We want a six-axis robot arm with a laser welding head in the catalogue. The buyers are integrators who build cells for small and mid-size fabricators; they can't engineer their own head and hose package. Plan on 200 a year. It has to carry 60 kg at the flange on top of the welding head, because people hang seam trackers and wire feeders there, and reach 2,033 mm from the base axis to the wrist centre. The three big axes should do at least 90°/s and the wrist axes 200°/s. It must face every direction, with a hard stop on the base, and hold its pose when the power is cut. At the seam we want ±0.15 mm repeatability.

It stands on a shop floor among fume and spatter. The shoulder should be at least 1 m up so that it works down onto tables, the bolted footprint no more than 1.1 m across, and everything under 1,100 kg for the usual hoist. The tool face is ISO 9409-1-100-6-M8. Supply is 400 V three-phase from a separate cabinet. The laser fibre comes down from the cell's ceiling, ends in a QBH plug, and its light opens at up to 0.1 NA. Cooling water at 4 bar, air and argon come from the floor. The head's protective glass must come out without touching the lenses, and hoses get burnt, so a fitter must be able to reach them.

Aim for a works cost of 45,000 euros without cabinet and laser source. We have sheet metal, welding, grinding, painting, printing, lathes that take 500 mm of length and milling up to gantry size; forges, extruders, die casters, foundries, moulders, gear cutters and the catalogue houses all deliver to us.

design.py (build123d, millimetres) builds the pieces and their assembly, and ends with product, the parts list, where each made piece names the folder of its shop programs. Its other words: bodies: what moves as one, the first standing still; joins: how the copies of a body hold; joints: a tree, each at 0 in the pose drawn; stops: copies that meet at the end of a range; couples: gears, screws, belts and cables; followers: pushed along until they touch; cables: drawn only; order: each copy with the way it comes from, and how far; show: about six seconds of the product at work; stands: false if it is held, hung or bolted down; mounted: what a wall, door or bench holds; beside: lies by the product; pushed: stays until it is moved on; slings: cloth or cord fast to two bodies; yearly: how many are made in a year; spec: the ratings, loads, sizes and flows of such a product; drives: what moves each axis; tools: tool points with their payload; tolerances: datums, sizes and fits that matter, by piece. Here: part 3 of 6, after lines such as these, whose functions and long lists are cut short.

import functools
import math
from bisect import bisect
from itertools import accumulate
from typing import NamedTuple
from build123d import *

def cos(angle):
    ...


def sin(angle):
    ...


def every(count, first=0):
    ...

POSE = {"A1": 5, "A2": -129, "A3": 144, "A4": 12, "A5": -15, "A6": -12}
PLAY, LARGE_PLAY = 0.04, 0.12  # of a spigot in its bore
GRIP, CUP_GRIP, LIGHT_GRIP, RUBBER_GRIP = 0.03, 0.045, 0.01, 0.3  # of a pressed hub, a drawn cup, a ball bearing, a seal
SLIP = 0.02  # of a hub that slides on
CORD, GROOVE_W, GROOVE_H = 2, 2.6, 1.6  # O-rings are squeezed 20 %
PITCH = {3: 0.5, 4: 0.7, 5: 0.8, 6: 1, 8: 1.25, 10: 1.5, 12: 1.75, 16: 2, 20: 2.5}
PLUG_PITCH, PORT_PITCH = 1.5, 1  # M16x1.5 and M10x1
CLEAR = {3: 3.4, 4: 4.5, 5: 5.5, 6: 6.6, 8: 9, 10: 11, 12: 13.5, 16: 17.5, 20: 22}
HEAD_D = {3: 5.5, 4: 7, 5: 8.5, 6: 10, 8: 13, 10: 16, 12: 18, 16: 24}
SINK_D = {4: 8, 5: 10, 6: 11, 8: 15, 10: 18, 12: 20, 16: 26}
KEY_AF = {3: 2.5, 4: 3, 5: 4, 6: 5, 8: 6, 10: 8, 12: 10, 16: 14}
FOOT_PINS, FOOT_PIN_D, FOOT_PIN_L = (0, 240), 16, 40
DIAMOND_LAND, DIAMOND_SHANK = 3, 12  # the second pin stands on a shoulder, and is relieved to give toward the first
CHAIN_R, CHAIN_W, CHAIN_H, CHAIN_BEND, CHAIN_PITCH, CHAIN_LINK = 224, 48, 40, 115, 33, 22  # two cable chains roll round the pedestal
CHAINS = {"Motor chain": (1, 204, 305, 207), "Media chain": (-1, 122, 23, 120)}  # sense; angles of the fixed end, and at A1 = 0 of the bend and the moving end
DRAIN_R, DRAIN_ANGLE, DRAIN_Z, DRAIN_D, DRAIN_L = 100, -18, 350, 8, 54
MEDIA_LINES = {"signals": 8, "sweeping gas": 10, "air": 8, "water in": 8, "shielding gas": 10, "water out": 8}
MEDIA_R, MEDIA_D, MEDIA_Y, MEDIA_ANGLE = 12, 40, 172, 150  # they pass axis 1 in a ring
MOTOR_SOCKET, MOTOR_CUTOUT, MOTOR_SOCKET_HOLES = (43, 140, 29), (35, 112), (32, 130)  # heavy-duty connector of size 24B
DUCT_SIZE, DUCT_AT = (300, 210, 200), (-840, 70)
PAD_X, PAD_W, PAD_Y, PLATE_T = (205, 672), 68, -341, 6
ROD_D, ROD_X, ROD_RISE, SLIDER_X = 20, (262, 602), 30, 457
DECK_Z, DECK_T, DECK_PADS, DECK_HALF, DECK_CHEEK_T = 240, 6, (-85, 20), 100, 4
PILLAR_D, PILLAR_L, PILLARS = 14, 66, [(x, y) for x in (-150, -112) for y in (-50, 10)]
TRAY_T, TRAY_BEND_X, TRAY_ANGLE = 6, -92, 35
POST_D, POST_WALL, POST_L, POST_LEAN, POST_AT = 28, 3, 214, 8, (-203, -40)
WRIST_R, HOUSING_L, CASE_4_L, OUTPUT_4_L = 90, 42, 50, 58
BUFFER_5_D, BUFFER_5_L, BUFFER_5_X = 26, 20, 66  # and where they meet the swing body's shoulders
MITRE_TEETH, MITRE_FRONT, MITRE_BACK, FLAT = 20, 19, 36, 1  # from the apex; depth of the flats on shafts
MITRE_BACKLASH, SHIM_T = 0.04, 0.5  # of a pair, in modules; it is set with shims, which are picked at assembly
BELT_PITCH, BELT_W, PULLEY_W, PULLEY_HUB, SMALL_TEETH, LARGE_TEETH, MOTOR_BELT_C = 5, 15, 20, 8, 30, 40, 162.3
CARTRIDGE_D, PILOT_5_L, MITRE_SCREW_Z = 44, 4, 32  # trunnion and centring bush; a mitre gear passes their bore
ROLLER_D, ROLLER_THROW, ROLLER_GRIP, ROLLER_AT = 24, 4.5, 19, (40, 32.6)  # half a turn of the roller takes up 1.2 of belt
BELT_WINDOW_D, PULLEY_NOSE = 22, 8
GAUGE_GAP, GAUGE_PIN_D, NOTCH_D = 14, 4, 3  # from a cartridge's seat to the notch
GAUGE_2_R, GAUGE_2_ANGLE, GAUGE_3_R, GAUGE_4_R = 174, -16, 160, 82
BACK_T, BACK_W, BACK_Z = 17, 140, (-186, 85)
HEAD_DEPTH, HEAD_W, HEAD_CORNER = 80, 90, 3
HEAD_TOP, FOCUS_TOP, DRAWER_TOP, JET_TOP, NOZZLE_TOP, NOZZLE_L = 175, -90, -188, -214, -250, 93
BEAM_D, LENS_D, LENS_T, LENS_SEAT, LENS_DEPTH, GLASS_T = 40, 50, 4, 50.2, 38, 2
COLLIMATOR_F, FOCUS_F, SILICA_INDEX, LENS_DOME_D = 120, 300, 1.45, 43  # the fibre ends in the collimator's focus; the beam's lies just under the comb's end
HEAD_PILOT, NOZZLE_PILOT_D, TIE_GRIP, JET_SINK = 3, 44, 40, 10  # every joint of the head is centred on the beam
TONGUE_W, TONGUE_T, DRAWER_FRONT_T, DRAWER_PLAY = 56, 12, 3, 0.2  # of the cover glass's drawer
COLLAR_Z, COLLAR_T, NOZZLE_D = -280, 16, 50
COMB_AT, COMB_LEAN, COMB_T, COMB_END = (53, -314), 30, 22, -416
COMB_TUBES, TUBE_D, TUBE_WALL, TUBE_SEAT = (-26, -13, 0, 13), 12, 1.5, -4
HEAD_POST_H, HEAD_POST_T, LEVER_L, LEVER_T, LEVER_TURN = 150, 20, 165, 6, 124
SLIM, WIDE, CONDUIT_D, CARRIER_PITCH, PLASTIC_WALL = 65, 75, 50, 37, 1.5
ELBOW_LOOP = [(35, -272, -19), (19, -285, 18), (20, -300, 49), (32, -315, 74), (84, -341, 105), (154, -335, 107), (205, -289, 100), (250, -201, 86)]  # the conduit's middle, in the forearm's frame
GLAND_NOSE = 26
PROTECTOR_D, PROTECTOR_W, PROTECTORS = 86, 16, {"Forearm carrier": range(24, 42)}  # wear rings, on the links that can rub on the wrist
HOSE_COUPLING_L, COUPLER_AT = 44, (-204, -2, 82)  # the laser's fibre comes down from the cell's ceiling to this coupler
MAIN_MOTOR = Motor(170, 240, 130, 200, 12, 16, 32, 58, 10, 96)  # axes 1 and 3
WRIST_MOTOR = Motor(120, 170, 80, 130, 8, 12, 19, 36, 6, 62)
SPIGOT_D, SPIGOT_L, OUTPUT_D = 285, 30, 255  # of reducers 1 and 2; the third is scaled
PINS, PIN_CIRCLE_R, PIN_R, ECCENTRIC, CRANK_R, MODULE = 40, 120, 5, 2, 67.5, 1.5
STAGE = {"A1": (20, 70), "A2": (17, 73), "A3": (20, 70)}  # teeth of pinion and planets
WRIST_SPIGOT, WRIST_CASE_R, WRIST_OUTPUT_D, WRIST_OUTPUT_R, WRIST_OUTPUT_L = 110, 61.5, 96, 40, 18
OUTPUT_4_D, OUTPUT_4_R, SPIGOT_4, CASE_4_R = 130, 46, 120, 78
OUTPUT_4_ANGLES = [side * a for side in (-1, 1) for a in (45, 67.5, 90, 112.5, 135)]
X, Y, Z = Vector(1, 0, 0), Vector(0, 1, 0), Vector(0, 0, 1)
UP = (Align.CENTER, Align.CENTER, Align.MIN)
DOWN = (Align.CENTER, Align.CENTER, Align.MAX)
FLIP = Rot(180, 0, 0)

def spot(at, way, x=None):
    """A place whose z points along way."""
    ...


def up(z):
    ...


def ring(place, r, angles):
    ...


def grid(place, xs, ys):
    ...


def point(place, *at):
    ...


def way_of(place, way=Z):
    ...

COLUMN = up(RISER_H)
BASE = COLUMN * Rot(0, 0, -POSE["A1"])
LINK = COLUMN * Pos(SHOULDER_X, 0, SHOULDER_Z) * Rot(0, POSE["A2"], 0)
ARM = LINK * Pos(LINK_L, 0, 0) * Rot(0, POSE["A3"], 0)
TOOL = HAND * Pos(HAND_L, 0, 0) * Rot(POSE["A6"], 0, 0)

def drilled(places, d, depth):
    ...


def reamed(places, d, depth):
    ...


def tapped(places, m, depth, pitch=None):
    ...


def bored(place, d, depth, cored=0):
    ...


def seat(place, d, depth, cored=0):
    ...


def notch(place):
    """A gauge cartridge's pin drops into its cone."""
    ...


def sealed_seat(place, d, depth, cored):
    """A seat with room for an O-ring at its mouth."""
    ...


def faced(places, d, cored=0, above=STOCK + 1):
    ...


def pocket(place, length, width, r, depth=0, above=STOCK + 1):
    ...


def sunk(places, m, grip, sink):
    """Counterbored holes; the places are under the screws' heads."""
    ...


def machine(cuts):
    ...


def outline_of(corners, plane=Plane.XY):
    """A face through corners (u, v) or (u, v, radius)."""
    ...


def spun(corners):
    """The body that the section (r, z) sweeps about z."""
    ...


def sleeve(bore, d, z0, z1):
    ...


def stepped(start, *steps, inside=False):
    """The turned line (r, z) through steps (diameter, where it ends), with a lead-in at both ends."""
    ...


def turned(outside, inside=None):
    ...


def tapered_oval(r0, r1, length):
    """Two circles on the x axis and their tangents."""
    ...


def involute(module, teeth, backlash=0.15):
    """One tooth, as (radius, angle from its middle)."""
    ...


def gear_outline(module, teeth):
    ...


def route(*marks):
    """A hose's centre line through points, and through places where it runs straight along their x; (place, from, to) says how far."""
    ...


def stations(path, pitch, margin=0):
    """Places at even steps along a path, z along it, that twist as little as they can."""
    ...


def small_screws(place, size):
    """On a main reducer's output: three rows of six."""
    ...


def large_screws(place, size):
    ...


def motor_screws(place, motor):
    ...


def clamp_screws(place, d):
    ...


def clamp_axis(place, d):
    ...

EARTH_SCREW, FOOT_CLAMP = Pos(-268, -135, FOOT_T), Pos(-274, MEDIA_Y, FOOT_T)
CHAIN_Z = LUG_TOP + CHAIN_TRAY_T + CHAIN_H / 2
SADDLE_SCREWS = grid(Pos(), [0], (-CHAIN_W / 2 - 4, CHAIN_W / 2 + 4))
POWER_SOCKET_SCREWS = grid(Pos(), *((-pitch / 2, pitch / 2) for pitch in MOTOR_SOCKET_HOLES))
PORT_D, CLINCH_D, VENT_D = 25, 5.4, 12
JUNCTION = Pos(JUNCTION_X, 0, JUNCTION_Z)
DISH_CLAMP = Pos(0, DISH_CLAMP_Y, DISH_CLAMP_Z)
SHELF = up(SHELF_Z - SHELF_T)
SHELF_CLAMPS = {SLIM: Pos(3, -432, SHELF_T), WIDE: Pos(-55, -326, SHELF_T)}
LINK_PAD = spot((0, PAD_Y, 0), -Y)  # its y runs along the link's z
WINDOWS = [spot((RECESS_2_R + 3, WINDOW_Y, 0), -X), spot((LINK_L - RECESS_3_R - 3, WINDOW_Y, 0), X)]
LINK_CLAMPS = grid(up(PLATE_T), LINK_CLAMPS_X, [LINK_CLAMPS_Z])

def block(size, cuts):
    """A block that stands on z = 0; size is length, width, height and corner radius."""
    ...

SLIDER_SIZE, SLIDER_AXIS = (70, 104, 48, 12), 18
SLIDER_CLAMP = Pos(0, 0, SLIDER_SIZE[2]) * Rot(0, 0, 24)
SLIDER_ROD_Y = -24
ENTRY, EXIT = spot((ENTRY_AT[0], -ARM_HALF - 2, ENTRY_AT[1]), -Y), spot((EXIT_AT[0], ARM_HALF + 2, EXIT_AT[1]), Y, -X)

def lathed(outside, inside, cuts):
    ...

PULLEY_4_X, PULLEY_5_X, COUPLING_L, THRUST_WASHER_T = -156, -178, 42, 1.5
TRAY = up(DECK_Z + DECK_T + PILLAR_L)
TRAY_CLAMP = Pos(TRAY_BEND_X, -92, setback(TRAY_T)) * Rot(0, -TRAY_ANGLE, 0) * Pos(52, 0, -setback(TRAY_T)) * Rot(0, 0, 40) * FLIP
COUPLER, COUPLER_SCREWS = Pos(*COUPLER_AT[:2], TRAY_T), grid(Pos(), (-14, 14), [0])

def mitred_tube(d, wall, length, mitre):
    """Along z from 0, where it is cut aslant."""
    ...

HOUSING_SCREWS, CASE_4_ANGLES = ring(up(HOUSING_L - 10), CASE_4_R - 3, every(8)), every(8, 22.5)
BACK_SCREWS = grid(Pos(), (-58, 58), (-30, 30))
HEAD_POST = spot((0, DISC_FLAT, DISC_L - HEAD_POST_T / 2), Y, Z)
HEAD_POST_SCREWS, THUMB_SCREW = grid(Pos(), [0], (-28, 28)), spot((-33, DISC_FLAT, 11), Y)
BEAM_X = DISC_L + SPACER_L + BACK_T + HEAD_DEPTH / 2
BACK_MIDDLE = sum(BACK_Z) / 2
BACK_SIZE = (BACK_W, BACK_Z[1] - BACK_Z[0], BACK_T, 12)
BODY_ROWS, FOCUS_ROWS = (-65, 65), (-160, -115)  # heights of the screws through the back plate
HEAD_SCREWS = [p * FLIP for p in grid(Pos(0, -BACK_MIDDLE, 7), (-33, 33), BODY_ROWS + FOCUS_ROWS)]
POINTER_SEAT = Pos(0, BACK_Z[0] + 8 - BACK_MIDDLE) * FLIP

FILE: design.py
BACK_POCKET = pocket(up(BACK_T) * Rot(0, 0, 90), 220, 46, 11, 12, 0)  # saves weight behind the head
BACK_CUTS = BACK_POCKET + sunk([Pos(0, -BACK_MIDDLE, 8.5) * p for p in BACK_SCREWS], 8, 8.5, BACK_T - 8.5) + sunk(HEAD_SCREWS, 6, BACK_T - 7, 7) + tapped([POINTER_SEAT], 6, 11)


def make_back_plate():
    return block(BACK_SIZE, BACK_CUTS)


def back_threads(rows, foot):
    return tapped([spot((-HEAD_DEPTH / 2, y, z - foot), -X) for y in (-33, 33) for z in rows], 6, 12)


def back_pockets(*heights):
    """They save weight, behind the back plate"""
    return [cut for z in heights for cut in pocket(spot((-HEAD_DEPTH / 2, 0, z), -X, Z), 64, 46, 11, 15, 0)]


def stack_screws(z):
    return ring(up(z), 33, every(4, 45))


def beside_drawer(z, *ys):
    return grid(up(z), (-TONGUE_W / 2 - 5, TONGUE_W / 2 + 5), ys)


def lens_bore(height):
    return sealed_seat(up(height), LENS_SEAT, LENS_DEPTH + GROOVE_H, 0) + drilled([up(height), FLIP], BEAM_D, height / 2 + 1)


def flipped(places):
    return [place * FLIP for place in places]


BODY_SIZE, FOCUS_SIZE = (HEAD_DEPTH, HEAD_W, HEAD_TOP - FOCUS_TOP, HEAD_CORNER), (HEAD_DEPTH, HEAD_W, FOCUS_TOP - DRAWER_TOP, HEAD_CORNER)

DRAWER_SIZE, JET_SIZE = (HEAD_DEPTH - 2, HEAD_W - 2 * DRAWER_FRONT_T, DRAWER_TOP - JET_TOP, HEAD_CORNER), (HEAD_DEPTH, HEAD_W, JET_TOP - NOZZLE_TOP, HEAD_CORNER)
TIE_Y, JET_PIN_Y, JET_SCREWS_Y = 0, 12, (-24, 24)
WATER_PORTS = [spot((-30, side * HEAD_W / 2, 96), Y * side) for side in (-1, 1)]
FOCUS_PORTS, WATER_PLUG = [spot((0, HEAD_W / 2, z), Y) for z in (48, 16)], Pos(0, 32) * FLIP  # the water goes on past lens and cover glass
BLANKING_SCREWS = [spot((x, -HEAD_W / 2, 172), -Y) for x in (0, 22)]
BODY_SCREWS, FOCUS_SCREW = [spot((x, -HEAD_W / 2, z), -Y) for x, z in ((-19, 172), (-33, 121), (33, 121))], spot((-33, -HEAD_W / 2, 90), -Y)
BODY_CUTS = (back_pockets(52, 138) + lens_bore(BODY_SIZE[2]) + seat(FLIP, LENS_SEAT, HEAD_PILOT) + back_threads(BODY_ROWS, FOCUS_TOP) + tapped(stack_screws(BODY_SIZE[2]), 4, 10) + tapped(flipped(beside_drawer(0, TIE_Y)), 5, 12)
             + tapped(BLANKING_SCREWS, 6, 14) + tapped(BODY_SCREWS, 3, 8) + tapped(WATER_PORTS, 10, 9, PORT_PITCH) + drilled(WATER_PORTS, 8.5, HEAD_W / 2 + 1))  # cooling water crosses beside the beam
TIE_SCREWS = flipped(beside_drawer(FOCUS_SIZE[2] - TIE_GRIP, TIE_Y))
FOCUS_CUTS = (lens_bore(FOCUS_SIZE[2]) + back_threads(FOCUS_ROWS, DRAWER_TOP) + tapped(flipped(beside_drawer(0, *JET_SCREWS_Y)), 4, 10) + reamed(flipped(beside_drawer(0, JET_PIN_Y)), 4, 8) + tapped([FOCUS_SCREW], 3, 8)
              + [cut for place in flipped(beside_drawer(0, TIE_Y)) for cut in bored(place, SINK_D[5], FOCUS_SIZE[2] - TIE_GRIP)] + drilled(beside_drawer(FOCUS_SIZE[2], TIE_Y), CLEAR[5], TIE_GRIP + 1)
              + tapped([*FOCUS_PORTS, WATER_PLUG], 10, 9, PORT_PITCH) + drilled(FOCUS_PORTS, 8.5, 19) + drilled([WATER_PLUG], 8.5, 54))
SENSOR_PORT, DRAWER_Z = spot((DRAWER_SIZE[0] / 2, -8, 8), X), DRAWER_SIZE[2] - TONGUE_T
DRAWER_SCREWS = [spot(place.position, -Y) for place in beside_drawer(TONGUE_T / 2, -HEAD_W / 2)]
HOLDER_SLOT = pocket(Pos(0, -TONGUE_W / 4, DRAWER_SIZE[2]) * Rot(0, 0, 90), 1.5 * TONGUE_W + 2 * DRAWER_PLAY, TONGUE_W + DRAWER_PLAY, 11, TONGUE_T, 0)
GLASS_HOLDER_CUTS = (HOLDER_SLOT + drilled([FLIP], BEAM_D, DRAWER_Z + 1) + drilled(beside_drawer(DRAWER_SIZE[2], JET_PIN_Y, *JET_SCREWS_Y), CLEAR[4], DRAWER_SIZE[2] + 1)
                     + tapped([up(DRAWER_Z) * p * up(-DRAWER_FRONT_T) for p in DRAWER_SCREWS], 4, 9) + tapped([SENSOR_PORT], 10, 8, PORT_PITCH) + drilled([SENSOR_PORT], 6, 24))  # the monitor looks into the beam's bore
DRAWER_T = TONGUE_T - DRAWER_PLAY
DRAWER_CUTS = seat(up(DRAWER_T), LENS_SEAT, GLASS_T + GROOVE_H - DRAWER_PLAY) + drilled([up(DRAWER_T)], BEAM_D, TONGUE_T + 1) + drilled(DRAWER_SCREWS, CLEAR[4], DRAWER_FRONT_T + 1)
GAS_PORT, JET_SCREW = spot((0, HEAD_W / 2, 12), Y), spot((-HEAD_DEPTH / 2, -14, 10), -X)
JET_SCREWS = flipped(beside_drawer(JET_SINK, *JET_SCREWS_Y))
JET_CUTS = (drilled([up(JET_SIZE[2])], BEAM_D, JET_SIZE[2] + 1) + sunk(JET_SCREWS, 4, JET_SIZE[2] - JET_SINK, JET_SINK) + reamed(beside_drawer(JET_SIZE[2], JET_PIN_Y), 4.1, 8)
            + seat(FLIP, NOZZLE_PILOT_D, HEAD_PILOT + 0.5) + tapped(flipped(stack_screws(0)), 4, 10) + tapped([GAS_PORT], 10, 9, PORT_PITCH) + drilled([GAS_PORT], 8.5, 28) + tapped([JET_SCREW], 6, 14))


def make_head_body():
    return block(BODY_SIZE, BODY_CUTS)


def make_focus_block():
    return block(FOCUS_SIZE, FOCUS_CUTS)


def make_glass_holder():
    return block(DRAWER_SIZE, GLASS_HOLDER_CUTS)


def drawer_outline():
    """A tongue behind a front bar; the cutter leaves a relief between them."""
    front, neck = -HEAD_W / 2, -DRAWER_SIZE[1] / 2
    half = [(DRAWER_SIZE[0] / 2 - 1, front, 1), (DRAWER_SIZE[0] / 2 - 1, neck, 1), (TONGUE_W / 2 - 9, neck, 4.5), (TONGUE_W / 2, neck + 22, 10), (TONGUE_W / 2, TONGUE_W / 2, 12)]
    return outline_of(half + [(-x, y, r) for x, y, r in half[::-1]])


def make_glass_drawer():
    with BuildPart() as drawer:
        extrude(drawer_outline(), DRAWER_T)
        machine(DRAWER_CUTS)
    return drawer.part


def make_gas_block():
    return block(JET_SIZE, JET_CUTS)


LENS_TUBE_L = LENS_DEPTH - LENS_T + HEAD_PILOT
LENS_TUBE = (stepped(0, (LENS_SEAT - PLAY, LENS_TUBE_L)), stepped(0, (44, LENS_TUBE_L), inside=True), [])  # it holds a lens down, and centres the piece above
NOZZLE_PORT, NOZZLE_WINDOW = spot((0, -20.5, -58), -Y), spot((0, NOZZLE_D / 2, -58), Y)  # a jet of air crosses the beam, and blows spatter out of the window
NOZZLE = ([(15, -NOZZLE_L), (NOZZLE_D / 2 - PLAY, -48), (NOZZLE_D / 2 - PLAY, -8), (39, -8), (39, 0), ((NOZZLE_PILOT_D - PLAY) / 2, 0), *stepped(0, (NOZZLE_PILOT_D - PLAY, HEAD_PILOT))[2:]],
          [(11, -NOZZLE_L), (10, 5 - NOZZLE_L), (17, -22), (17, HEAD_PILOT - 1), (18, HEAD_PILOT)],
          drilled(stack_screws(0), CLEAR[4], 9) + faced([NOZZLE_PORT], 16, above=5) + tapped([NOZZLE_PORT], 10, 13, PORT_PITCH) + bored(NOZZLE_WINDOW, 16, 17))


def make_lens_tube():
    return lathed(*LENS_TUBE)


def make_nozzle():
    return lathed(*NOZZLE)


COLLAR_SIZE = (78, 62, COLLAR_T, 4)
COLLAR_SCREW = spot((COLLAR_SIZE[0] / 2, 0, COLLAR_T / 2), X)
COLLAR_LOCK = Pos(-32, 0, COLLAR_T)
COLLAR_CUTS = seat(up(COLLAR_T), NOZZLE_D, COLLAR_T + 0.5) + tapped([COLLAR_SCREW], 6, 17) + reamed([spot((-COLLAR_SIZE[0] / 2, 0, COLLAR_T / 2), -X)], 8, 16) + tapped([COLLAR_LOCK], 4, 6)
COMB = Pos(COMB_AT[0], COMB_T / 2, COMB_AT[1]) * Rot(0, -COMB_LEAN, 0) * Rot(90, 0, 0)  # its y runs up the tubes
COMB_ROD_X = (64, BEAM_X - COLLAR_SIZE[0] / 2 + 13)
COMB_LUG = COMB.inverse() * spot((COMB_ROD_X[0] + 12, 0, COLLAR_Z), X, Z)
COMB_LOCK = Pos(point(COMB_LUG, 0, 0, -6)) * up(COMB_T / 2)
COMB_CUTS = (reamed([spot((u, -16, COMB_T / 2), -Y) for u in COMB_TUBES], TUBE_D - 0.09, 16 + TUBE_SEAT) + reamed([COMB_LUG], 8, 13) + tapped([COMB_LOCK], 4, 9))
FEED_CUTS = reamed([spot((u, 16, COMB_T / 2), Y) for u in COMB_TUBES], 5.98, 21)


def make_nozzle_collar():
    return block(COLLAR_SIZE, COLLAR_CUTS)


def comb_outline():
    lug = [point(COMB_LUG, u, 0, v) for u, v in ((-10, 0), (8, 0), (8, -17))]
    return outline_of([(-40, -16, 7), (36, -16, 7), *[(p.X, p.Y, r) for p, r in zip(lug, (5, 2, 2))], (20, 16, 4.5), (-40, 16, 7)])


def make_comb_block():
    with BuildPart() as comb:
        extrude(comb_outline(), COMB_T)
        machine(COMB_CUTS + FEED_CUTS)
    return comb.part


def comb_tube_length(k):
    """All four end level, just above the work."""
    return round((point(COMB, COMB_TUBES[k], TUBE_SEAT, 0).Z - COMB_END) / cos(COMB_LEAN), 1)


def make_comb_tube_1():
    return mitred_tube(TUBE_D, TUBE_WALL, comb_tube_length(0), COMB_LEAN)


def make_comb_tube_2():
    return mitred_tube(TUBE_D, TUBE_WALL, comb_tube_length(1), COMB_LEAN)


def make_comb_tube_3():
    return mitred_tube(TUBE_D, TUBE_WALL, comb_tube_length(2), COMB_LEAN)


def make_comb_tube_4():
    return mitred_tube(TUBE_D, TUBE_WALL, comb_tube_length(3), COMB_LEAN)


POST_FLAT = spot((-HEAD_POST_T / 2, 0, 0), X)  # the plate as it is milled, in the frame of its foot
LEVER_SEAT = spot((0, 55, HEAD_POST_H - 22), Y, -X)
HEAD_POST_CUTS = [cut._replace(place=POST_FLAT.inverse() * cut.place) for cut in
                  drilled([p * FLIP for p in HEAD_POST_SCREWS], CLEAR[6], 19) + tapped(clamp_screws(up(HEAD_POST_H), WIDE), 6, 12) + tapped([LEVER_SEAT], 6, 12) + drilled([spot((0, -38, 10), -Y)], 4, 3)]


def head_post_outline():
    half = [(38, 0, 1), (38, 18, 2), (15, 18, 6.5), (15, HEAD_POST_H - 55, 12), (55, HEAD_POST_H - 32, 3), (55, HEAD_POST_H, 1)]
    return outline_of(half + [(-u, v, r) for u, v, r in half[::-1]])


def make_head_post():
    with BuildPart() as post:
        extrude(head_post_outline(), HEAD_POST_T)
        machine(HEAD_POST_CUTS)
    return post.part


def make_stay_lever():
    with BuildPart() as lever:  # the cell's stay wire hooks into its eye
        extrude(tapered_oval(10, 10, LEVER_L), LEVER_T)
        machine(drilled(grid(up(LEVER_T), (0, LEVER_L), [0]), CLEAR[6], LEVER_T))
    return lever.part


# ================================================================ bought parts
def revolved(corners):
    with BuildPart() as piece:
        revolve(outline_of(corners, Plane.XZ), Axis.Z)
    return piece.part


def make_ring(bore, d, z0, z1):
    return revolved([(bore / 2, z0), (d / 2, z0), (d / 2, z1), (bore / 2, z1)])


def make_diamond_pin():
    """The shank lies under z = 0; the head bears on two lands, and gives along x."""
    half = FOOT_PIN_L / 2
    tip = FOOT_PIN_D / 2 + DIAMOND_LAND * cos(30)
    waist = tip * sin(30) / cos(30)
    with BuildPart() as pin:
        turned(stepped(-half, (DIAMOND_SHANK + GRIP, 0), (FOOT_PIN_D - PLAY, half)))
        with BuildSketch() as relief:
            Circle(FOOT_PIN_D)
            add(outline_of([(waist, 0), (0, tip), (-waist, 0), (0, -tip)]), mode=Mode.SUBTRACT)
        extrude(relief.sketch, half, mode=Mode.SUBTRACT)
    return pin.part


def hexagon(af, z, height, mode=Mode.ADD):
    extrude(up(z) * outline_of([(af / 2 / cos(30) * cos(a), af / 2 / cos(30) * sin(a)) for a in every(6)]), height, mode=mode)


def make_screw(standard, m, length):
    shank = [(0, -length), (m / 2 - 0.5, -length), (m / 2, 0.5 - length), (m / 2, 0)]
    with BuildPart() as screw:
        if standard == "ISO4762":
            add(spun([*shank, (HEAD_D[m] / 2, 0), (HEAD_D[m] / 2, 0.9 * m), (HEAD_D[m] / 2 - 0.09 * m, m), (0, m)]))
            hexagon(KEY_AF[m], m, -0.55 * m, Mode.SUBTRACT)
        elif standard == "ISO7380":
            add(spun([*shank, (0.875 * m, 0), (0.875 * m, 0.1 * m), (0.75 * m, 0.3 * m), (0.38 * m, 0.55 * m), (0, 0.55 * m)]))
            hexagon(KEY_AF[m] - 1, 0.55 * m, -0.35 * m, Mode.SUBTRACT)
        elif standard == "ISO4017":
            add(spun([*shank, (0, 0)]))
            hexagon(1.5 * m, 0, 0.625 * m)
        else:
            add(spun([*shank, (0, 0)]))
            hexagon(m / 2, 0, -m / 2, Mode.SUBTRACT)
    return screw.part


def make_nut(m, af, height):
    with BuildPart() as nut:
        hexagon(af, 0, height)
        Hole(m / 2)
    return nut.part


def make_stud_part(m, stud, *steps, bore=0):
    """A round fitting that screws in by a stud; steps are (diameter, where it ends)."""
    line = stepped(-stud, (m, 0), *steps)
    return revolved([(bore / 2, -stud), *line, (bore / 2, line[-1][1])])


def make_oil_plug():
    with BuildPart() as plug:
        add(make_stud_part(16, 12, (21, 3)))
        hexagon(8, 3, -7, Mode.SUBTRACT)
    return plug.part


def make_gauge():
    """Its sprung pin rests 1 above the other link; a dial gauge on its head presses the pin down."""
    return revolved([(0, 1 - GAUGE_GAP), *stepped(1 - GAUGE_GAP, (GAUGE_PIN_D, -8), (8, 0), (11, 14)), (0, 14)])


def make_sleeve_buffer():
    return lathed(stepped(-BUFFER_5_L, (BUFFER_5_D, 0)), None, tapped([Pos()], 8, 14))


def make_clinch_nut():
    return revolved([(2, -0.9), (CLINCH_D / 2, -0.9), (CLINCH_D / 2, 0), (3.95, 0), (3.95, 2), (2, 2)])


def make_pillar():
    with BuildPart() as pillar:
        hexagon(PILLAR_D - 1, 0, PILLAR_L)
        Cylinder(3, DECK_T, align=DOWN)
        machine(tapped([up(PILLAR_L)], 6, 14))
    return pillar.part


def make_bearing_ring(bore, d, width, inner):
    r, gap, skin = bore / 2 + 0.16 * (d - bore), 0.03, (bore - LIGHT_GRIP if inner else d + LIGHT_GRIP) / 2
    race = lambda g: [(r + g, 0), (r + g, 0.4 * width - g), (r - 0.5 + g, 0.4 * width + g), (r - 0.5 + g, 0.6 * width - g), (r + g, 0.6 * width + g), (r + g, width)]
    return revolved([(skin, width), (skin, 0), *race(0 if inner else gap)])


def hub_screw(d, z, key=0):
    """Where a hub's set screw meets the shaft: on the flat, or square to the key."""
    return spot((0, d / 2, z), Y) if key else spot((d / 2 - FLAT, 0, z), X)


def hub_thread(tip, r, m=5):
    wall = r - math.hypot(tip.position.X, tip.position.Y)
    return tapped([tip * up(wall)], m, wall + 0.5)


def hub_bore(d, z0, z1, key=0, grip=-SLIP):
    """A bore with a keyway along x, or else with a flat there."""
    with BuildSketch(Plane.XY.offset(z0)) as bore:
        Circle((d - grip) / 2)
        with Locations((d / 2, 0)):
            Rectangle(0.8 * key + 0.4, key) if key else Rectangle(2 * FLAT, d, mode=Mode.SUBTRACT)
    extrude(bore.sketch, z1 - z0, mode=Mode.SUBTRACT)


# ---------------------------------------------------------------- servo motors: the flange lies on z = 0, the shaft points down
def motor_sockets(motor):
    """The mouths of the power plug and the resolver plug."""
    return [spot((34, motor.side / 2 + 24, motor.length * 0.42 + dz), X) for dz in (0, 34)]


def make_motor_housing(motor):
    side, length, notch = motor.side, motor.length, motor.circle * cos(45) - HEAD_D[motor.screw] - 4
    with BuildPart() as housing:
        with BuildSketch():
            RectangleRounded(side, side, 10)
        extrude(amount=motor.flange)
        Cylinder((motor.spigot - motor.play) / 2, 3.5, align=DOWN)
        with BuildSketch() as frame:
            Rectangle(side, notch)
            Rectangle(notch, side)
            fillet(frame.vertices(), 3)
        extrude(amount=0.9 * length)
        with BuildSketch(Plane.XY.offset(0.9 * length)):
            RectangleRounded(notch - 2, notch - 2, 10)
        extrude(amount=0.1 * length, taper=8)
        for mouth in motor_sockets(motor):
            add([mouth * sleeve(0, 26, -48, 0), spot(point(mouth, 0, 0, -34), -Y) * sleeve(0, 22, 0, 25)])
        room = stepped(-4, (motor.shaft + 2, 4), (2 * motor.shaft, 20), (side - 24, 0.78 * length), (2 * motor.shaft, 0.78 * length + 14), (56, length - 5))
        add(spun([(0, -4), *room, (0, length - 5)]), mode=Mode.SUBTRACT)
        machine(drilled(motor_screws(up(motor.flange), motor), CLEAR[motor.screw], motor.flange))
    return housing.part


def make_motor_rotor(motor):
    length = motor.length
    with BuildPart() as rotor:
        turned(stepped(-motor.shaft_l, (motor.shaft, 16.05), (motor.shaft + 6, 32), (motor.rotor, 0.56 * length), (motor.shaft + 6, 0.78 * length - 0.05), (motor.shaft, 0.87 * length), (34, length - 8)))
        with BuildSketch(Plane.YZ.offset(motor.shaft / 4)):
            with Locations((0, -motor.shaft_l * 0.6)):
                SlotOverall(motor.shaft_l * 0.7, motor.key, rotation=90)
        extrude(amount=motor.shaft / 4 + 0.4 * motor.key)
    return rotor.part


def slotted_ring(bore, d, z0, z1, slots):
    with BuildPart() as core:
        add(sleeve(bore, d, z0, z1))
        with BuildSketch(Plane.XY.offset(z0)):
            with PolarLocations(bore / 2, slots):
                Rectangle(0.6 * (d - bore), bore / 16)
        extrude(amount=z1 - z0, mode=Mode.SUBTRACT)
    return core.part


def make_motor_stator(motor):
    return slotted_ring(motor.rotor + 1.5, motor.side - 24, 26, 0.6 * motor.length, 12)


def make_motor_brake(motor):
    return make_ring(motor.shaft + 7, motor.side - 36, 0.63 * motor.length, 0.78 * motor.length)


def make_resolver(motor):
    return slotted_ring(35, 56, 0.875 * motor.length, motor.length - 7, 10)


def make_motor_bearing(motor):
    return make_ring(motor.shaft + PLAY, 2 * motor.shaft, 0, 12)


# ---------------------------------------------------------------- two-stage cycloidal reducers: the flange seats on z = 0, the output looks up
def scaled(size, corners):
    return [(r * size.scale, z * size.scale) for r, z in corners]


def disc_levels(size):
    """Where the rear and the front disc begin, before scaling."""
    return 54 - 2 * size.disc, 55 - size.disc


def planet_level(size):
    return disc_levels(size)[0] - 28 - size.planet


def make_reducer_case(size):
    k, r, rear = size.scale, (SPIGOT_D - LARGE_PLAY) / 2, disc_levels(size)[0] - 2
    with BuildPart() as case:
        add(spun(scaled(size, [(r - 1, -SPIGOT_L), (r, 1 - SPIGOT_L), (r, 80), (136, 80), (136, 73), (132, 73), (132, 57), (PIN_CIRCLE_R, 57), (PIN_CIRCLE_R, rear), (132, rear), (132, -SPIGOT_L)])))
        add(sleeve(274 * k, size.flange_d, 0, size.flange_t))
        machine(drilled(ring(up(size.flange_t), size.case_r, every(24)), CLEAR[size.small], size.flange_t) + drilled(ring(up(57 * k), PIN_CIRCLE_R * k, every(PINS)), 2 * PIN_R * k, (57 - rear) * k))
    return case.part


def make_reducer_pins(size):
    k, rear = size.scale, disc_levels(size)[0] - 1
    with BuildPart() as pins:
        with Locations(ring(up(rear * k), PIN_CIRCLE_R * k, every(PINS))):
            Cylinder(PIN_R * k, (56 - rear) * k, align=UP)
    return pins.part


def output_threads(size):
    return tapped(small_screws(up(size.length), size), size.small, 1.5 * size.small + 4) + tapped(large_screws(up(size.length), size), size.large, 1.5 * size.large)


def make_reducer_carrier(size, drained):
    k, r, pilot = size.scale, (OUTPUT_D - PLAY) / 2, (OUTPUT_D * size.scale - LARGE_PLAY) / 2
    rear = disc_levels(size)[0]
    with BuildPart() as carrier:
        add(up(rear * k) * spun(scaled(size, [(20, -25), (122, -25), (122, -17.05), (112, -17.05), (112, -0.1), (20, -0.1)])))
        add(spun(scaled(size, [(0, 55.1), (112, 55.1), (112, 72.05), (r, 72.05)]) + [(r * k, size.length - 11), (pilot, size.length - 10), (pilot, size.length), (0, size.length)]))
        with Locations(ring(up((rear - 1) * k), CRANK_R * k, every(3, 60))):
            Cylinder(20 * k, (57 - rear) * k, align=UP)
        machine(drilled(ring(up(70.1 * k), CRANK_R * k, every(3)), 24 * k + PLAY, (102 - rear) * k) + output_threads(size) + drilled(ring(up(size.length), DRAIN_R, [-DRAIN_ANGLE] * drained), DRAIN_D, 41))
    return carrier.part


def make_reducer_crank(size):
    k, (rear, front) = size.scale, disc_levels(size)
    with BuildPart() as crank:
        add(sleeve(0, 24 * k, planet_level(size) * k, 70 * k))
        with Locations((ECCENTRIC * k, 0, rear * k), (-ECCENTRIC * k, 0, front * k)):
            Cylinder(23 * k - PLAY / 2, size.disc * k, align=UP)
    return crank.part


def make_cycloid_disc(size):
    k, width, points = size.scale, size.disc * size.scale, []
    for t in every(8 * (PINS - 1)):
        centre = Vector(cos(t), sin(t)) * PIN_CIRCLE_R - Vector(cos(PINS * t), sin(PINS * t)) * ECCENTRIC
        normal = Vector(cos(t), sin(t)) * PIN_CIRCLE_R - Vector(cos(PINS * t), sin(PINS * t)) * ECCENTRIC * PINS
        points.append((centre - normal.normalized() * (PIN_R + 0.1)) * k)
    with BuildPart() as disc:
        lobes = [Edge.make_spline((points + points[:1])[i:i + 9]) for i in range(0, len(points), 8)]
        extrude(Face(Wire(lobes)), width, dir=Z)
        machine(drilled(ring(up(width), CRANK_R * k, every(6)) + [up(width)], 46 * k, width))
    return disc.part


def make_planet(size, axis):
    with BuildPart() as planet:
        extrude(up(planet_level(size) * size.scale) * gear_outline(MODULE * size.scale, STAGE[axis][1]), size.planet * size.scale)
        Hole(12 * size.scale, 50)
    return planet.part


def pinion_thread(gap):
    return hub_thread(hub_screw(MAIN_MOTOR.shaft, 35 - gap, MAIN_MOTOR.key), 24, 6)


def make_pinion(size, axis, gap):
    k, socket, teeth = size.scale, MAIN_MOTOR.shaft_l - gap, planet_level(size) - 1
    with BuildPart() as pinion:
        turned(stepped(6 - gap, (48, socket + 8), (21 * k, teeth * k)))
        extrude(up(teeth * k) * gear_outline(MODULE * k, STAGE[axis][0]), (size.planet + 2) * k)
        hub_bore(MAIN_MOTOR.shaft, -gap, socket, MAIN_MOTOR.key)
        machine(pinion_thread(gap))
    return pinion.part


class WristUnit(NamedTuple):
    """A flat cycloidal reducer of the wrist."""
    case: tuple  # steps of the case
    rear: float
    floor: float
    output_d: float
    length: float
    input_d: float
    input_bore: float
    input_grip: float
    holes: list
    threads: list
    pilot: list


HOLLOW = WristUnit(((SPIGOT_4 - PLAY, 0), (2 * WRIST_R - 2, CASE_4_L)), -5, 4, OUTPUT_4_D, OUTPUT_4_L, 56, 40, GRIP,
                   sunk(ring(up(20), CASE_4_R, CASE_4_ANGLES), 8, 20, CASE_4_L - 20) + notch(Pos(0, GAUGE_4_R, CASE_4_L)), tapped(ring(up(OUTPUT_4_L), OUTPUT_4_R, OUTPUT_4_ANGLES), 8, 16), [])
FLAT_UNIT = WristUnit(((WRIST_SPIGOT - PLAY, 0), (133, 8), (WRIST_SPIGOT, 14)), -24, -19, WRIST_OUTPUT_D, WRIST_OUTPUT_L, 26, 14, -SLIP,
                      drilled(ring(up(8), WRIST_CASE_R, every(12, 15)), CLEAR[5], 8), tapped(ring(up(WRIST_OUTPUT_L), WRIST_OUTPUT_R, every(12, 15)), 6, 11), seat(up(WRIST_OUTPUT_L), CARTRIDGE_D, PILOT_5_L))


def make_unit_case(unit):
    r, top, bore = unit.output_d / 2, unit.case[-1][1], (unit.input_d + PLAY) / 2
    return lathed(stepped(unit.rear, *unit.case), [(bore, unit.rear), (bore, unit.floor), (r, unit.floor), (r, top - 16), (r + 4, top - 16), (r + 4, top)], unit.holes)


def make_unit_output(unit):
    r, top, bore = (unit.output_d - PLAY) / 2, unit.case[-1][1], (unit.input_d + PLAY) / 2
    return lathed([(r - 1, unit.floor + 1), (r - 1, top - 16.05), (r - 4, top - 16.05), (r - 4, top - 3.95), (r, top - 3.95), (r, unit.length)],
                  [(bore + 3, unit.floor + 1), (bore + 3, top - 12), (bore, top - 12), (bore, unit.length)], unit.threads + unit.pilot)


def make_unit_bearing(unit):
    return make_ring(unit.output_d - 8, unit.output_d + 8, unit.case[-1][1] - 16, unit.case[-1][1] - 4)


def make_unit_seal(unit):
    return make_ring(unit.output_d, unit.output_d + 8, unit.case[-1][1] - 4, unit.case[-1][1])


def make_unit_input(unit):
    top = unit.case[-1][1]
    with BuildPart() as cam:
        turned(stepped(unit.floor - 3, (unit.input_d, unit.floor + 0.05), (unit.input_d + 5.9, top - 12.05), (unit.input_d, top - 4)))
        hub_bore(unit.input_bore, unit.rear, top, grip=unit.input_grip)
    return cam.part


# ---------------------------------------------------------------- belts and gears
def pitch_r(teeth):
    return teeth * BELT_PITCH / (2 * math.pi)


def pulley_screw(bore, hub, key):
    """In a long hub, or else between two teeth."""
    return hub_screw(bore, hub / 2 if hub > PULLEY_HUB else hub + PULLEY_W / 2, key)


def pulley_thread(teeth, bore, hub, key):
    return hub_thread(pulley_screw(bore, hub, key), bore / 2 + 6 if hub > PULLEY_HUB else pitch_r(teeth))


def make_pulley(teeth, bore, hub, key, flanged):
    r = pitch_r(teeth) - 0.57
    with BuildPart() as pulley:
        extrude(up(hub) * outline_of([(at * cos(a + f * 360 / teeth), at * sin(a + f * 360 / teeth)) for a in every(teeth, 90 if key else 0) for at, f in ((r, -0.33), (r - 2.2, -0.2), (r - 2.2, 0.2), (r, 0.33))]), PULLEY_W)
        if flanged:
            add([sleeve(0, 2 * r + 4.4, z, z + 1.5) for z in (hub, hub + PULLEY_W - 1.5)])
        if hub:
            Cylinder(bore / 2 + 6, hub, align=UP)
        if key:  # a motor's pulley has a cone that opens the belt's loop
            add(up(hub + PULLEY_W) * spun([(0, 0), (r - 2.4, 0), (r - PULLEY_NOSE, PULLEY_NOSE), (0, PULLEY_NOSE)]))
        hub_bore(bore, 0, hub + PULLEY_W + PULLEY_NOSE, key)
        machine(pulley_thread(teeth, bore, hub, key))
    return pulley.part


def make_belt(first, second, span):
    a, b = pitch_r(first), pitch_r(second)
    lean = math.degrees(math.asin((a - b) / span))
    with BuildPart() as belt:
        with BuildSketch(Plane.XY.offset((PULLEY_W - BELT_W) / 2)):
            add(tapered_oval(a + 1.17, b + 1.17, span))
            add(tapered_oval(a - 0.57, b - 0.57, span), mode=Mode.SUBTRACT)
            with Locations([Rot(0, 0, -side * lean) * Pos(s, side * (a - 1.3)) for side in (-1, 1) for s in range(15, int(span) - 12, BELT_PITCH)]):
                Rectangle(2.8, 2.4)  # teeth on the free runs only
        extrude(amount=BELT_W)
    return belt.part


def make_tension_roller():
    with BuildPart() as roller:
        add(Pos(0, ROLLER_THROW) * spun([(0, 0), *stepped(0, (ROLLER_D - 4, 7), (ROLLER_D, 25)), (0, 25)]))
        machine(sunk([up(ROLLER_GRIP)], 5, ROLLER_GRIP, 25 - ROLLER_GRIP))
    return roller.part


MITRE_SCREW = hub_screw(12, MITRE_SCREW_Z)


def mitre_thread(module):
    return hub_thread(MITRE_SCREW, 0.375 * module * MITRE_TEETH, 4)


def make_mitre_gear(module, bore, pressed):
    """Straight teeth; the apex is at the origin."""
    r = module * MITRE_TEETH / 2
    cone, face = r / cos(45), 4.4 * module
    on_cone = lambda distance, rise: ((distance + rise) * cos(45), (distance - rise) * cos(45))
    tooth = [(at / (2 * cone - at), a / cos(45)) for at, a in involute(module, MITRE_TEETH / cos(45), MITRE_BACKLASH * module / 2)]
    with BuildPart() as gear:
        loft([up(z) * outline_of([(z * slope * cos(a + turn), z * slope * sin(a + turn)) for turn in every(MITRE_TEETH) for slope, a in tooth]) for z in (10, MITRE_BACK + 1)], ruled=True)
        toe, heel = on_cone(cone - face, -1.5 * module), on_cone(cone, -1.5 * module)
        add(spun([(0, toe[1]), toe, on_cone(cone - face, 1.5 * module), on_cone(cone, 1.5 * module), heel, (0.75 * r, heel[1]), (0.75 * r, MITRE_BACK), (0, MITRE_BACK)]), mode=Mode.INTERSECT)
        hub_bore(bore, 0, MITRE_BACK, grip=GRIP if pressed else -SLIP)
        if not pressed:
            machine(mitre_thread(module))
    return gear.part


COUPLING_SCREW = hub_screw(12, 33)


def make_coupling():
    with BuildPart() as coupling:
        turned(stepped(0, (36, COUPLING_L)))
        hub_bore(WRIST_MOTOR.shaft, 0, 24, WRIST_MOTOR.key)
        hub_bore(12, 24, COUPLING_L)
        machine(hub_thread(COUPLING_SCREW, 18))
    return coupling.part


# ---------------------------------------------------------------- carriers, conduits and their fittings
CLAMP_T, CLAMP_FOOT = 30, 10


def pin_holes(d):
    """For the linch pin: on either side, and on top."""
    return [spot((10, side * (d / 2 + 16), 50), Y * side, -Z) for side in (-1, 1)] + [spot((0, -19, d + 18), Z, Y)]


def make_clamp(d):
    with BuildPart() as clamp:
        w, h = d / 2 + 16, d + 18
        extrude(outline_of([(-w, 0), (w, 0), (w, h, 16), (-w, h, 16)], Plane.YZ), CLAMP_T / 2, both=True)
        machine(drilled([clamp_axis(Pos(), d) * spot((CLAMP_T / 2, 0, 0), X)], d, CLAMP_T) + sunk(clamp_screws(up(CLAMP_FOOT), d), 6, CLAMP_FOOT, h) + drilled(pin_holes(d) * (d != CONDUIT_D), 4.5, 10))
    return clamp.part


def make_clamp_pin():
    with BuildPart() as pin:  # its spring catch and the clamp's hinge are left out
        Cylinder(4.5, 9, align=UP)
        Cylinder(2.25, 10, align=DOWN)
        with Locations((19, 0, 5)):
            Torus(19, 1.6)
    return pin.part


def make_carrier(name):
    """Links on a jointed spine, with the lines in the two chambers beside it."""
    path, d = CARRIERS[name]
    with BuildPart() as link:
        with BuildSketch():
            Circle(d / 2)
            Circle(d / 2 - PLASTIC_WALL, mode=Mode.SUBTRACT)
            Rectangle(PLASTIC_WALL, d - 1)
            Circle(d / 5 - 1, mode=Mode.SUBTRACT)
        extrude(amount=d / 6, both=True)
        add(sleeve(2 * (d / 5 - PLASTIC_WALL), 2 * d / 5, -d / 6 - 1, d / 6 + 1))
    with BuildPart() as protected:
        add(link.part)
        add(sleeve(d - 1, PROTECTOR_D - 1, -PLASTIC_WALL / 2, PLASTIC_WALL / 2))
        add(sleeve(PROTECTOR_D - 2 * PLASTIC_WALL, PROTECTOR_D, -PROTECTOR_W / 2, PROTECTOR_W / 2))
    places = carrier_links(name)
    with BuildPart() as carrier:
        add([place * (protected if k in PROTECTORS.get(name, ()) else link).part for k, place in enumerate(places)], clean=False)
        add([thin_tube([a * up(d / 6 + 1), b * up(-d / 6 - 1)], [d / 5] * 2) for a, b in zip(places, places[1:])], clean=False)
    return carrier.part


def thin_tube(places, radii):
    """A wall of even thickness through a circle at each place."""
    skins = [[place * Wire.make_circle(r - inset) for place, r in zip(places, radii)] for inset in (0, PLASTIC_WALL)]
    ends = [Face(skins[0][k], [skins[1][k]]) for k in (0, -1)]
    return Solid(Shell(ends + [face for skin in skins for face in Shell.make_loft(skin, ruled=True).faces()])).fix()


def make_conduit(name, guards=()):
    """Corrugated tube; guards are the ribs at which it swells into a wear ring."""
    places = stations(CONDUITS[name], 4.5)
    return thin_tube(places, [CONDUIT_D / 2 + max([-2.5 * (k % 2)] + [10 - 0.7 * (k - g) ** 2 for g in guards]) for k in range(len(places))])


def box_unit(size, screws, grip=6):
    return block((*size, 6), sunk([p * up(grip) for p in screws], 6, grip, size[2] - grip))


JUNCTION_SIZE, JUNCTION_SCREWS = (100, 130, 66), grid(Pos(), [-38], (-50, 50))
VALVE_SIZE, VALVE_SCREWS = (84, 170, 86), grid(Pos(), [0], (-55, 55))
CONNECTOR_SIZE, CONNECTOR_SCREWS = (48, 96, 52), grid(Pos(), [0], (-32, 32))


def make_connector():
    with BuildPart() as hood:
        add(box_unit(CONNECTOR_SIZE, CONNECTOR_SCREWS))
        add(spot((0, CONNECTOR_SIZE[1] / 2, 30), Y) * spun([(0, 0), *stepped(0, (30, 14), (24, 32)), (0, 32)]))
    return hood.part


def make_media_grommet():
    with BuildPart() as insert:
        Cylinder((MEDIA_D + RUBBER_GRIP) / 2, 20, align=UP)
        machine([cut for d, place in zip(MEDIA_LINES.values(), ring(up(20), MEDIA_R, every(6))) for cut in drilled([place], d, 20)])
    return insert.part


def make_power_socket():
    w, length, height = MOTOR_SOCKET
    with BuildPart() as socket:
        with BuildSketch():
            RectangleRounded(w, length, 4)
        extrude(amount=4)
        with BuildSketch():
            RectangleRounded(w, length - 20, 4)
        extrude(amount=height)
        with BuildSketch():
            RectangleRounded(MOTOR_CUTOUT[0] - 1, MOTOR_CUTOUT[1] - 2, 4)
        extrude(amount=-12)
        machine(pocket(up(height), *MOTOR_CUTOUT, 3, 16) + drilled([p * up(4) for p in POWER_SOCKET_SCREWS], CLEAR[4], 4))
    return socket.part


PLUG_ENTRY = spot((0, 10 - MOTOR_SOCKET[1] / 2, MOTOR_SOCKET[2] + 32), -Y)


def make_power_plug():
    w, length, height = MOTOR_SOCKET
    with BuildPart() as plug:  # its contacts and locking levers are left out
        with BuildSketch(Plane.XY.offset(height)):
            RectangleRounded(w, length - 20, 4)
        extrude(amount=58)
        fillet(plug.faces().sort_by(Axis.Z)[-1].edges(), 3)
        with BuildSketch(Plane.XY.offset(height)):
            RectangleRounded(*MOTOR_CUTOUT, 3)
        extrude(amount=-15)
        add(PLUG_ENTRY * spun([(0, 0), *stepped(0, (42, 10), (37, 24)), (0, 24)]))
    return plug.part


DATA_ENTRY = spot((0, -40, 42), -Y)


def make_data_plug():
    with BuildPart() as plug:
        add(spun([(0, 26), (14.5, 26), (14.5, 56, 3), (0, 56)]))
        add(DATA_ENTRY * sleeve(0, 20, DATA_ENTRY.position.Y, 0))
    return plug.part

@functools.cache
def chain_links(name):
    """From the fixed end along the tray, up round the bend and back to the column; z runs along the chain, x outward."""
    sense, fixed, bend, driven = CHAINS[name]
    bend, driven = bend + POSE["A1"] / 2, driven + POSE["A1"]
    low, turn, high = math.radians(abs(bend - fixed)) * CHAIN_R, math.pi * CHAIN_BEND, math.radians(abs(bend - driven)) * CHAIN_R
    count, places = round((low + turn + high) / CHAIN_PITCH), []
    for k in range(count + 1):
        run = (low + turn + high) * k / count
        rolled_up = 180 * min(max(run - low, 0) / turn, 1)
        along = min(run, low) + CHAIN_BEND * sin(rolled_up) - max(run - low - turn, 0)
        places.append(Rot(0, 0, fixed + sense * math.degrees(along / CHAIN_R)) * spot((CHAIN_R, 0, CHAIN_Z + max(CHAIN_BEND * (1 - cos(rolled_up)), CHAIN_LINK / 2 * sin(rolled_up))), (0, sense * cos(rolled_up), sin(rolled_up)), X))
    return [BASE * place for place in places]


def make_chain(name):
    """Box links, hinged in their side plates."""
    with BuildPart() as link:
        Box(CHAIN_W, CHAIN_H, CHAIN_LINK)
        Box(CHAIN_W - 2 * PLASTIC_WALL, CHAIN_H - 2 * PLASTIC_WALL, CHAIN_LINK, mode=Mode.SUBTRACT)
    places = chain_links(name)
    plate = lambda place, side, end: place * Pos(side * (CHAIN_W - PLASTIC_WALL) / 2, 0, end * (CHAIN_LINK / 2 - 0.5)) * Wire.make_rect(PLASTIC_WALL - 0.3, CHAIN_H / 2)
    with BuildPart() as chain:
        add([place * link.part for place in places], clean=False)
        add([Solid.make_loft([plate(a, side, 1), plate(b, side, -1)], ruled=True) for a, b in zip(places, places[1:]) for side in (-1, 1)], clean=False)
    return chain.part


SADDLE_H = CHAIN_H + 4


def make_chain_saddle():
    with BuildPart() as saddle:
        Box(CHAIN_LINK, CHAIN_W + 16, SADDLE_H, align=UP)
        Box(CHAIN_LINK, CHAIN_W, CHAIN_H, align=UP, mode=Mode.SUBTRACT)
        machine(drilled([p * up(SADDLE_H) for p in SADDLE_SCREWS], CLEAR[4], SADDLE_H))
    return saddle.part


DUCT_MOUTH, DUCT_HOLE = Pos(70, -20, DUCT_SIZE[2]), spot((DUCT_SIZE[0] / 2 - 90, -DUCT_SIZE[1] / 2, 45), -Y)
DUCT_PIN = DUCT_MOUTH * spot((SLIM / 2 + 10, 24, 26), X, -Y)


def make_floor_duct():
    with BuildPart() as duct:
        Box(*DUCT_SIZE, align=UP)
        offset(amount=-1.5, openings=duct.faces().sort_by(Axis.X)[0])
        with Locations(DUCT_MOUTH):
            Box(SLIM + 20, SLIM + 20, 36, align=UP)
        rivets = [DUCT_MOUTH * spot((x, -SLIM / 2 - 10, 26), -Y) for x in (-30, 30)] + [spot((DUCT_SIZE[0] / 2 - 24, -DUCT_SIZE[1] / 2, 124), -Y)]
        add([place * spun([(0, 0), (6, 0), (6, 3, 2), (0, 3)]) for place in rivets])
        machine(drilled([DUCT_MOUTH * up(36)], SLIM, 40) + drilled([DUCT_HOLE], 70, 3) + drilled([DUCT_PIN], 4.5, 10))
    return duct.part


def make_fibre_socket():
    return lathed(stepped(0, (78, 6), (32, 22), (26, 71), (18, 102)), [(LENS_SEAT / 2, 0), (LENS_SEAT / 2, HEAD_PILOT), (13, HEAD_PILOT), (1, 80), (1, 102)], drilled(stack_screws(6), CLEAR[4], 6))


def make_lens(focus):
    r = (SILICA_INDEX - 1) * focus
    dome = r - math.sqrt(r ** 2 - (LENS_DOME_D / 2) ** 2)
    with BuildPart() as lens:
        with BuildSketch(Plane.XZ):
            with BuildLine():
                rim = Polyline((0, LENS_T + dome), (0, 0), (LENS_D / 2, 0), (LENS_D / 2, LENS_T), (LENS_DOME_D / 2, LENS_T))
                TangentArc(rim @ 0, rim @ 1, tangent=(1, 0))
            make_face()
        revolve(axis=Axis.Z)
    return lens.part


def make_glass_seal():
    """As it is fitted. Its ramps let the drawer slide in under the focus block; the spring inside is left out"""
    r, width, ramp, shoulder = LENS_D / 2, 4, 1.6, 1
    return revolved([(r - width, 0), (r, 0), (r, shoulder), (r - ramp, GROOVE_H), (r - width + ramp, GROOVE_H), (r - width, shoulder)])


def make_o_ring(bore):
    with BuildPart() as seal:
        Torus((bore + CORD) / 2, CORD / 2)
    return seal.part


POINTER_AXIS = Pos(17, 7, 30) * Rot(-108, 0, 0)


def make_pointer():
    with BuildPart() as pointer:
        with Locations((8, 2, 0)):
            Box(30, 14, 26, align=UP)
        add(POINTER_AXIS * spun([(0, -36), *stepped(-36, (10, -7), (18, 7), (10, 14), (17, 50)), (0, 50)]))
        machine(drilled([up(26)], CLEAR[6], 26))
    return pointer.part


SPLITTER = spot((-12, 104, COMB_T / 2), Y)


def make_splitter():
    """One inlet, and four steel tubes that fan out to the comb."""
    with BuildPart() as splitter:
        add(SPLITTER * spun([(0, 0), (13, 0), (13, 20, 4), (3, 26), (3, 18), (11, 16), (11, 3), (0, 3)]))
        for k, u in enumerate(COMB_TUBES):
            top = SPLITTER.position.X + 5.4 * (k - 1.5)
            stops = ((u, 6, 3), (u, 26, 3), (top, 98, 2.5), (top, 107, 2.5))
            for inset, mode in ((0, Mode.ADD), (0.8, Mode.SUBTRACT)):
                add(Solid.make_loft([spot((x, v, COMB_T / 2), Y) * Wire.make_circle(r - inset) for x, v, r in stops], ruled=True), mode=mode)
    return splitter.part


def make_flow_valve():
    with BuildPart() as valve:
        add(sleeve(0, 16, -22, 22))
        with Locations(spot((0, 0, 0), X)):
            Box(22, 24, 22)
            Cylinder(7, 22, align=UP)
        Hole(5)
    return valve.part


COUPLER_AXIS = spot((0, 0, COUPLER_AT[2]), X)


def make_fibre_coupler():
    with BuildPart() as coupler:
        Box(42, 16, 5, align=UP)
        Cylinder(5, COUPLER_AT[2], align=UP)
        add(COUPLER_AXIS * spun([(0, -18), *stepped(-18, (26, 10), (18, 28)), (0, 28)]))
        machine(drilled([p * up(5) for p in COUPLER_SCREWS], CLEAR[6], 5))
    return coupler.part


def make_tie_bracket():
    with BuildPart() as bracket:
        extrude(outline_of([(-12, 0), (15, 0, 4), (15, 30), (13, 30), (13, 2, 2), (-12, 2)], Plane.YZ), 16, both=True)
        machine(drilled([up(2), spot((0, 15, 19), Y)], CLEAR[6], 2))
    return bracket.part


def make_star_knob():
    with BuildPart() as knob:
        add(make_stud_part(6, DECK_T, (11, 10), (25, 19)))
        machine(drilled(ring(up(19), 15, every(5)), 10, 9))
    return knob.part


def make_hose_coupling():
    return lathed(stepped(0, (16, 8), (20, 26), (15, 32), (18, HOSE_COUPLING_L)), [(5, 0), (5, HOSE_COUPLING_L)], [])


def make_fibre_grip():
    return lathed(stepped(-22, (24, -13), (34, -6), (22, 15), (26, 22)), [(6.5, -22), (6.5, 22)], [])


# ================================================================ where the carriers and conduits run
ON_PLATE = LINK * LINK_PAD * up(PLATE_T)
SLIDER = ON_PLATE * Pos(SLIDER_X, -SLIDER_ROD_Y, ROD_RISE - SLIDER_AXIS)
ELBOW_POST = ARM * TRAY * Pos(*POST_AT, TRAY_T) * Rot(0, -POST_LEAN, 0)
DISC = TOOL * spot((0, 0, 0), X)
CLAMPS = {  # place, size, body
    "shelf slim": (COLUMN * SHELF * SHELF_CLAMPS[SLIM], SLIM, "column"), "shelf wide": (COLUMN * SHELF * SHELF_CLAMPS[WIDE], WIDE, "column"),
    "slider": (SLIDER * SLIDER_CLAMP, SLIM, "link arm"), "plate low": (LINK * LINK_PAD * LINK_CLAMPS[0], WIDE, "link arm"), "plate high": (LINK * LINK_PAD * LINK_CLAMPS[1], WIDE, "link arm"),
    "tray": (ARM * TRAY * TRAY_CLAMP, SLIM, "forearm"), "post": (ELBOW_POST * up(POST_L + TRAY_T), WIDE, "forearm"),
    "head": (DISC * HEAD_POST * up(HEAD_POST_H), WIDE, "flange"), "dish": (COLUMN * DISH_CLAMP, CONDUIT_D, "column"), "foot": (BASE * FOOT_CLAMP, SLIM, "base")}


def held(clamp, start, end):
    return clamp_axis(*CLAMPS[clamp][:2]), start, end


def through(place, start, end):
    """Straight along a place's z."""
    return place * Rot(0, -90, 0), start, end


CARRIERS = {
    "Lower slim carrier": (route(held("shelf slim", 0, 40), (163, -450, 1049), (261, -460, 1041), (340, -464, 1103), (350, -464, 1208), (294, -464, 1295), (172, -464, 1390), held("slider", -55, -18)), SLIM),
    "Upper slim carrier": (route(held("slider", 18, 55), (-85, -458, 1533), (-150, -440, 1612), (-181, -400, 1736), (-200, -330, 1860), (-212, -240, 1975), held("tray", -50, 0)), SLIM),
    "Lower wide carrier": (route(held("shelf wide", 0, 40), (110, -348, 1065), (245, -382, 1044), (314, -390, 1066), (338, -392, 1126), (302, -393, 1188), (228, -394, 1208), (110, -394, 1217), held("plate low", -30, 176)), WIDE),
    "Upper wide carrier": (route(held("plate high", 19, 45), (-215, -396, 1508), (-258, -412, 1578), (-219, -460, 1664), (-160, -500, 1754), (-158, -478, 1874), (-251, -345, 2044), (-360, -165, 2239),
                                 (-371, -62, 2373), held("post", -24, -19)), WIDE),
    "Forearm carrier": (route(held("post", 19, 35), (-148, -52, 2369), (-56, -80, 2273), (77, -140, 2107), (227, -228, 1941), (360, -335, 1846), (507, -368, 1809), (650, -225, 1864),
                              (728, -66, 1960), held("head", -22, 0)), WIDE),
    "Floor carrier": (route(through(Pos(*DUCT_AT) * DUCT_MOUTH, 20, 60), (-750, 62, 375), (-680, 108, 456), (-580, 178, 470), (-450, 212, 412), held("foot", -40, 0)), SLIM)}
GLANDS = [LINK * WINDOWS[0] * up(9), LINK * WINDOWS[1] * up(9), ARM * ENTRY]
CONDUITS = {
    "Shoulder conduit": route(through(COLUMN * JUNCTION * spot((5, -JUNCTION_SIZE[1] / 2, 33), -Y), 0.2, 15), (-222, -165, 868), (-125, -250, 866), held("dish", -25, 25), (130, -285, 858), (240, -308, 888),
                              (320, -332, 965), (343, -328, 1045), (338, -292, 1122), through(GLANDS[0] * FLIP, -36, -2)),
    "Elbow conduit": route(through(GLANDS[1], -16, GLAND_NOSE), *(point(ARM, *at) for at in ELBOW_LOOP), through(GLANDS[2] * FLIP, -GLAND_NOSE, 16))}


@functools.cache
def carrier_links(name):
    return stations(CARRIERS[name][0], CARRIER_PITCH)


# ================================================================ the copies, in the order in which they go together
WHITE, BLACK, STEEL, DARK = "#e6e6e3 paint", "black paint", "bright steel", "blackened steel"
# The foundry treats A356 to T6 before it is machined; that is no step of its own
S235, DC01, IRON, A356, AL, C45, CRMO = "mild steel S235", "steel DC01", "ductile iron", "aluminium A356", "aluminium 6061-T6", "steel C45", "alloy steel 42CrMo4"
PIECES, SHAPES, PLACES, BODIES, JOINS, JOINTS, COUPLES, DRIVES, BENCHES = {}, {}, {}, {"base": []}, [], [], [], [], [[]]


def made(piece, make, material, finish):
    PIECES[piece], SHAPES[piece] = {"folder": piece.lower().replace(" ", "_"), "material": material, "finish": finish}, (make,)
    return piece


def bought(piece, label, material, finish, grams, make, *sizes, **more):
    PIECES[piece], SHAPES[piece] = {"bought": label, "material": material, "finish": finish, "grams": grams, **more}, (make, *sizes)
    return piece


def standard(piece, label, make, *sizes, **more):
    PIECES[piece], SHAPES[piece] = {"bought": label, **more}, (make, *sizes)
    return piece


def thread(male, m, start, end, pitch=None):
    return [{"male": male, "d": m, "pitch": pitch or PITCH[m], "from": [0, 0, start], "to": [0, 0, end]}]


def threads_of(cuts):
    return [{"male": False, "d": c.size, "pitch": c.pitch, "from": c.place.position, "to": point(c.place, 0, 0, -c.depth)} for c in cuts]


def copy(piece, place, body):
    PLACES.setdefault(piece, []).append(place)
    name = f"{piece}-{len(PLACES[piece])}"
    BODIES.setdefault(body, []).append(name)
    return name


def step(names, way=None, travel=400, **how):
    BENCHES[-1].append({"put": names, **how} if way is None else {"put": names, "from": way, "travel": travel})
    return names


def put(piece, place, body, way=Z, travel=400, join=None, to=()):
    """One copy, which comes from way in its own frame."""
    name, = step([copy(piece, place, body)], way_of(place, way) if BENCHES[-1] else None, travel)
    JOINS.extend([name, other, join] for other in to)
    return name


def put_all(piece, places, body, travel=60):
    return step([copy(piece, place, body) for place in places], way_of(places[0]), travel)


def screw(m, length, places, body, kind="ISO4762", painted=False, sunk_by=0, bright=False):
    # Every screw is set with medium-strength thread lock, which is no piece here
    name = {"ISO4762": "Painted cap screw" if painted else "Cap screw", "ISO7380": "Button screw", "ISO4017": "Foot bolt", "ISO4026": "Set screw"}[kind]
    name = f"Bright {name.lower()}" if bright else name
    piece = standard(f"{name} M{m}x{length}", f"{kind} M{m}x{length}", make_screw, kind, m, length, **({"finish": WHITE if painted else "zinc steel"} if painted or bright else {}))
    return put_all(piece, places, body, sunk_by + length + 4)


def within(frame, places, rise=0):
    return [frame * place * up(rise) for place in places]


def open_group():
    BENCHES.append([])


def close_group(name, way, travel=600):
    steps = BENCHES.pop()
    BENCHES[-1].append({"group": name, "steps": steps})
    step(["@" + name], way, travel)


def hinge(name, on, moves, place, **more):
    JOINTS.append({"name": name, "type": "hinge", "on": on, "moves": moves, "at": place.position, "axis": way_of(place), **more})


def follower(name, on, place, drive, between, **how):
    hinge(name, on, name, place)
    COUPLES.append({"follows": name, "drive": drive, "between": between, **how})


def dowel(d, length, place, body, into):
    return put(standard(f"Dowel pin {d}x{length}", f"ISO2338 {d}x{length}", make_ring, 0, d, 0, length), place * up(-length / 2), body, Z, 60, "press", [into])


def o_ring(bore, face, body, way=Z):
    put(standard(f"O-ring {bore:g}", f"ORING {bore:g}x{CORD}", make_o_ring, bore), face * up(-GROOVE_H / 2), body, way, 200)
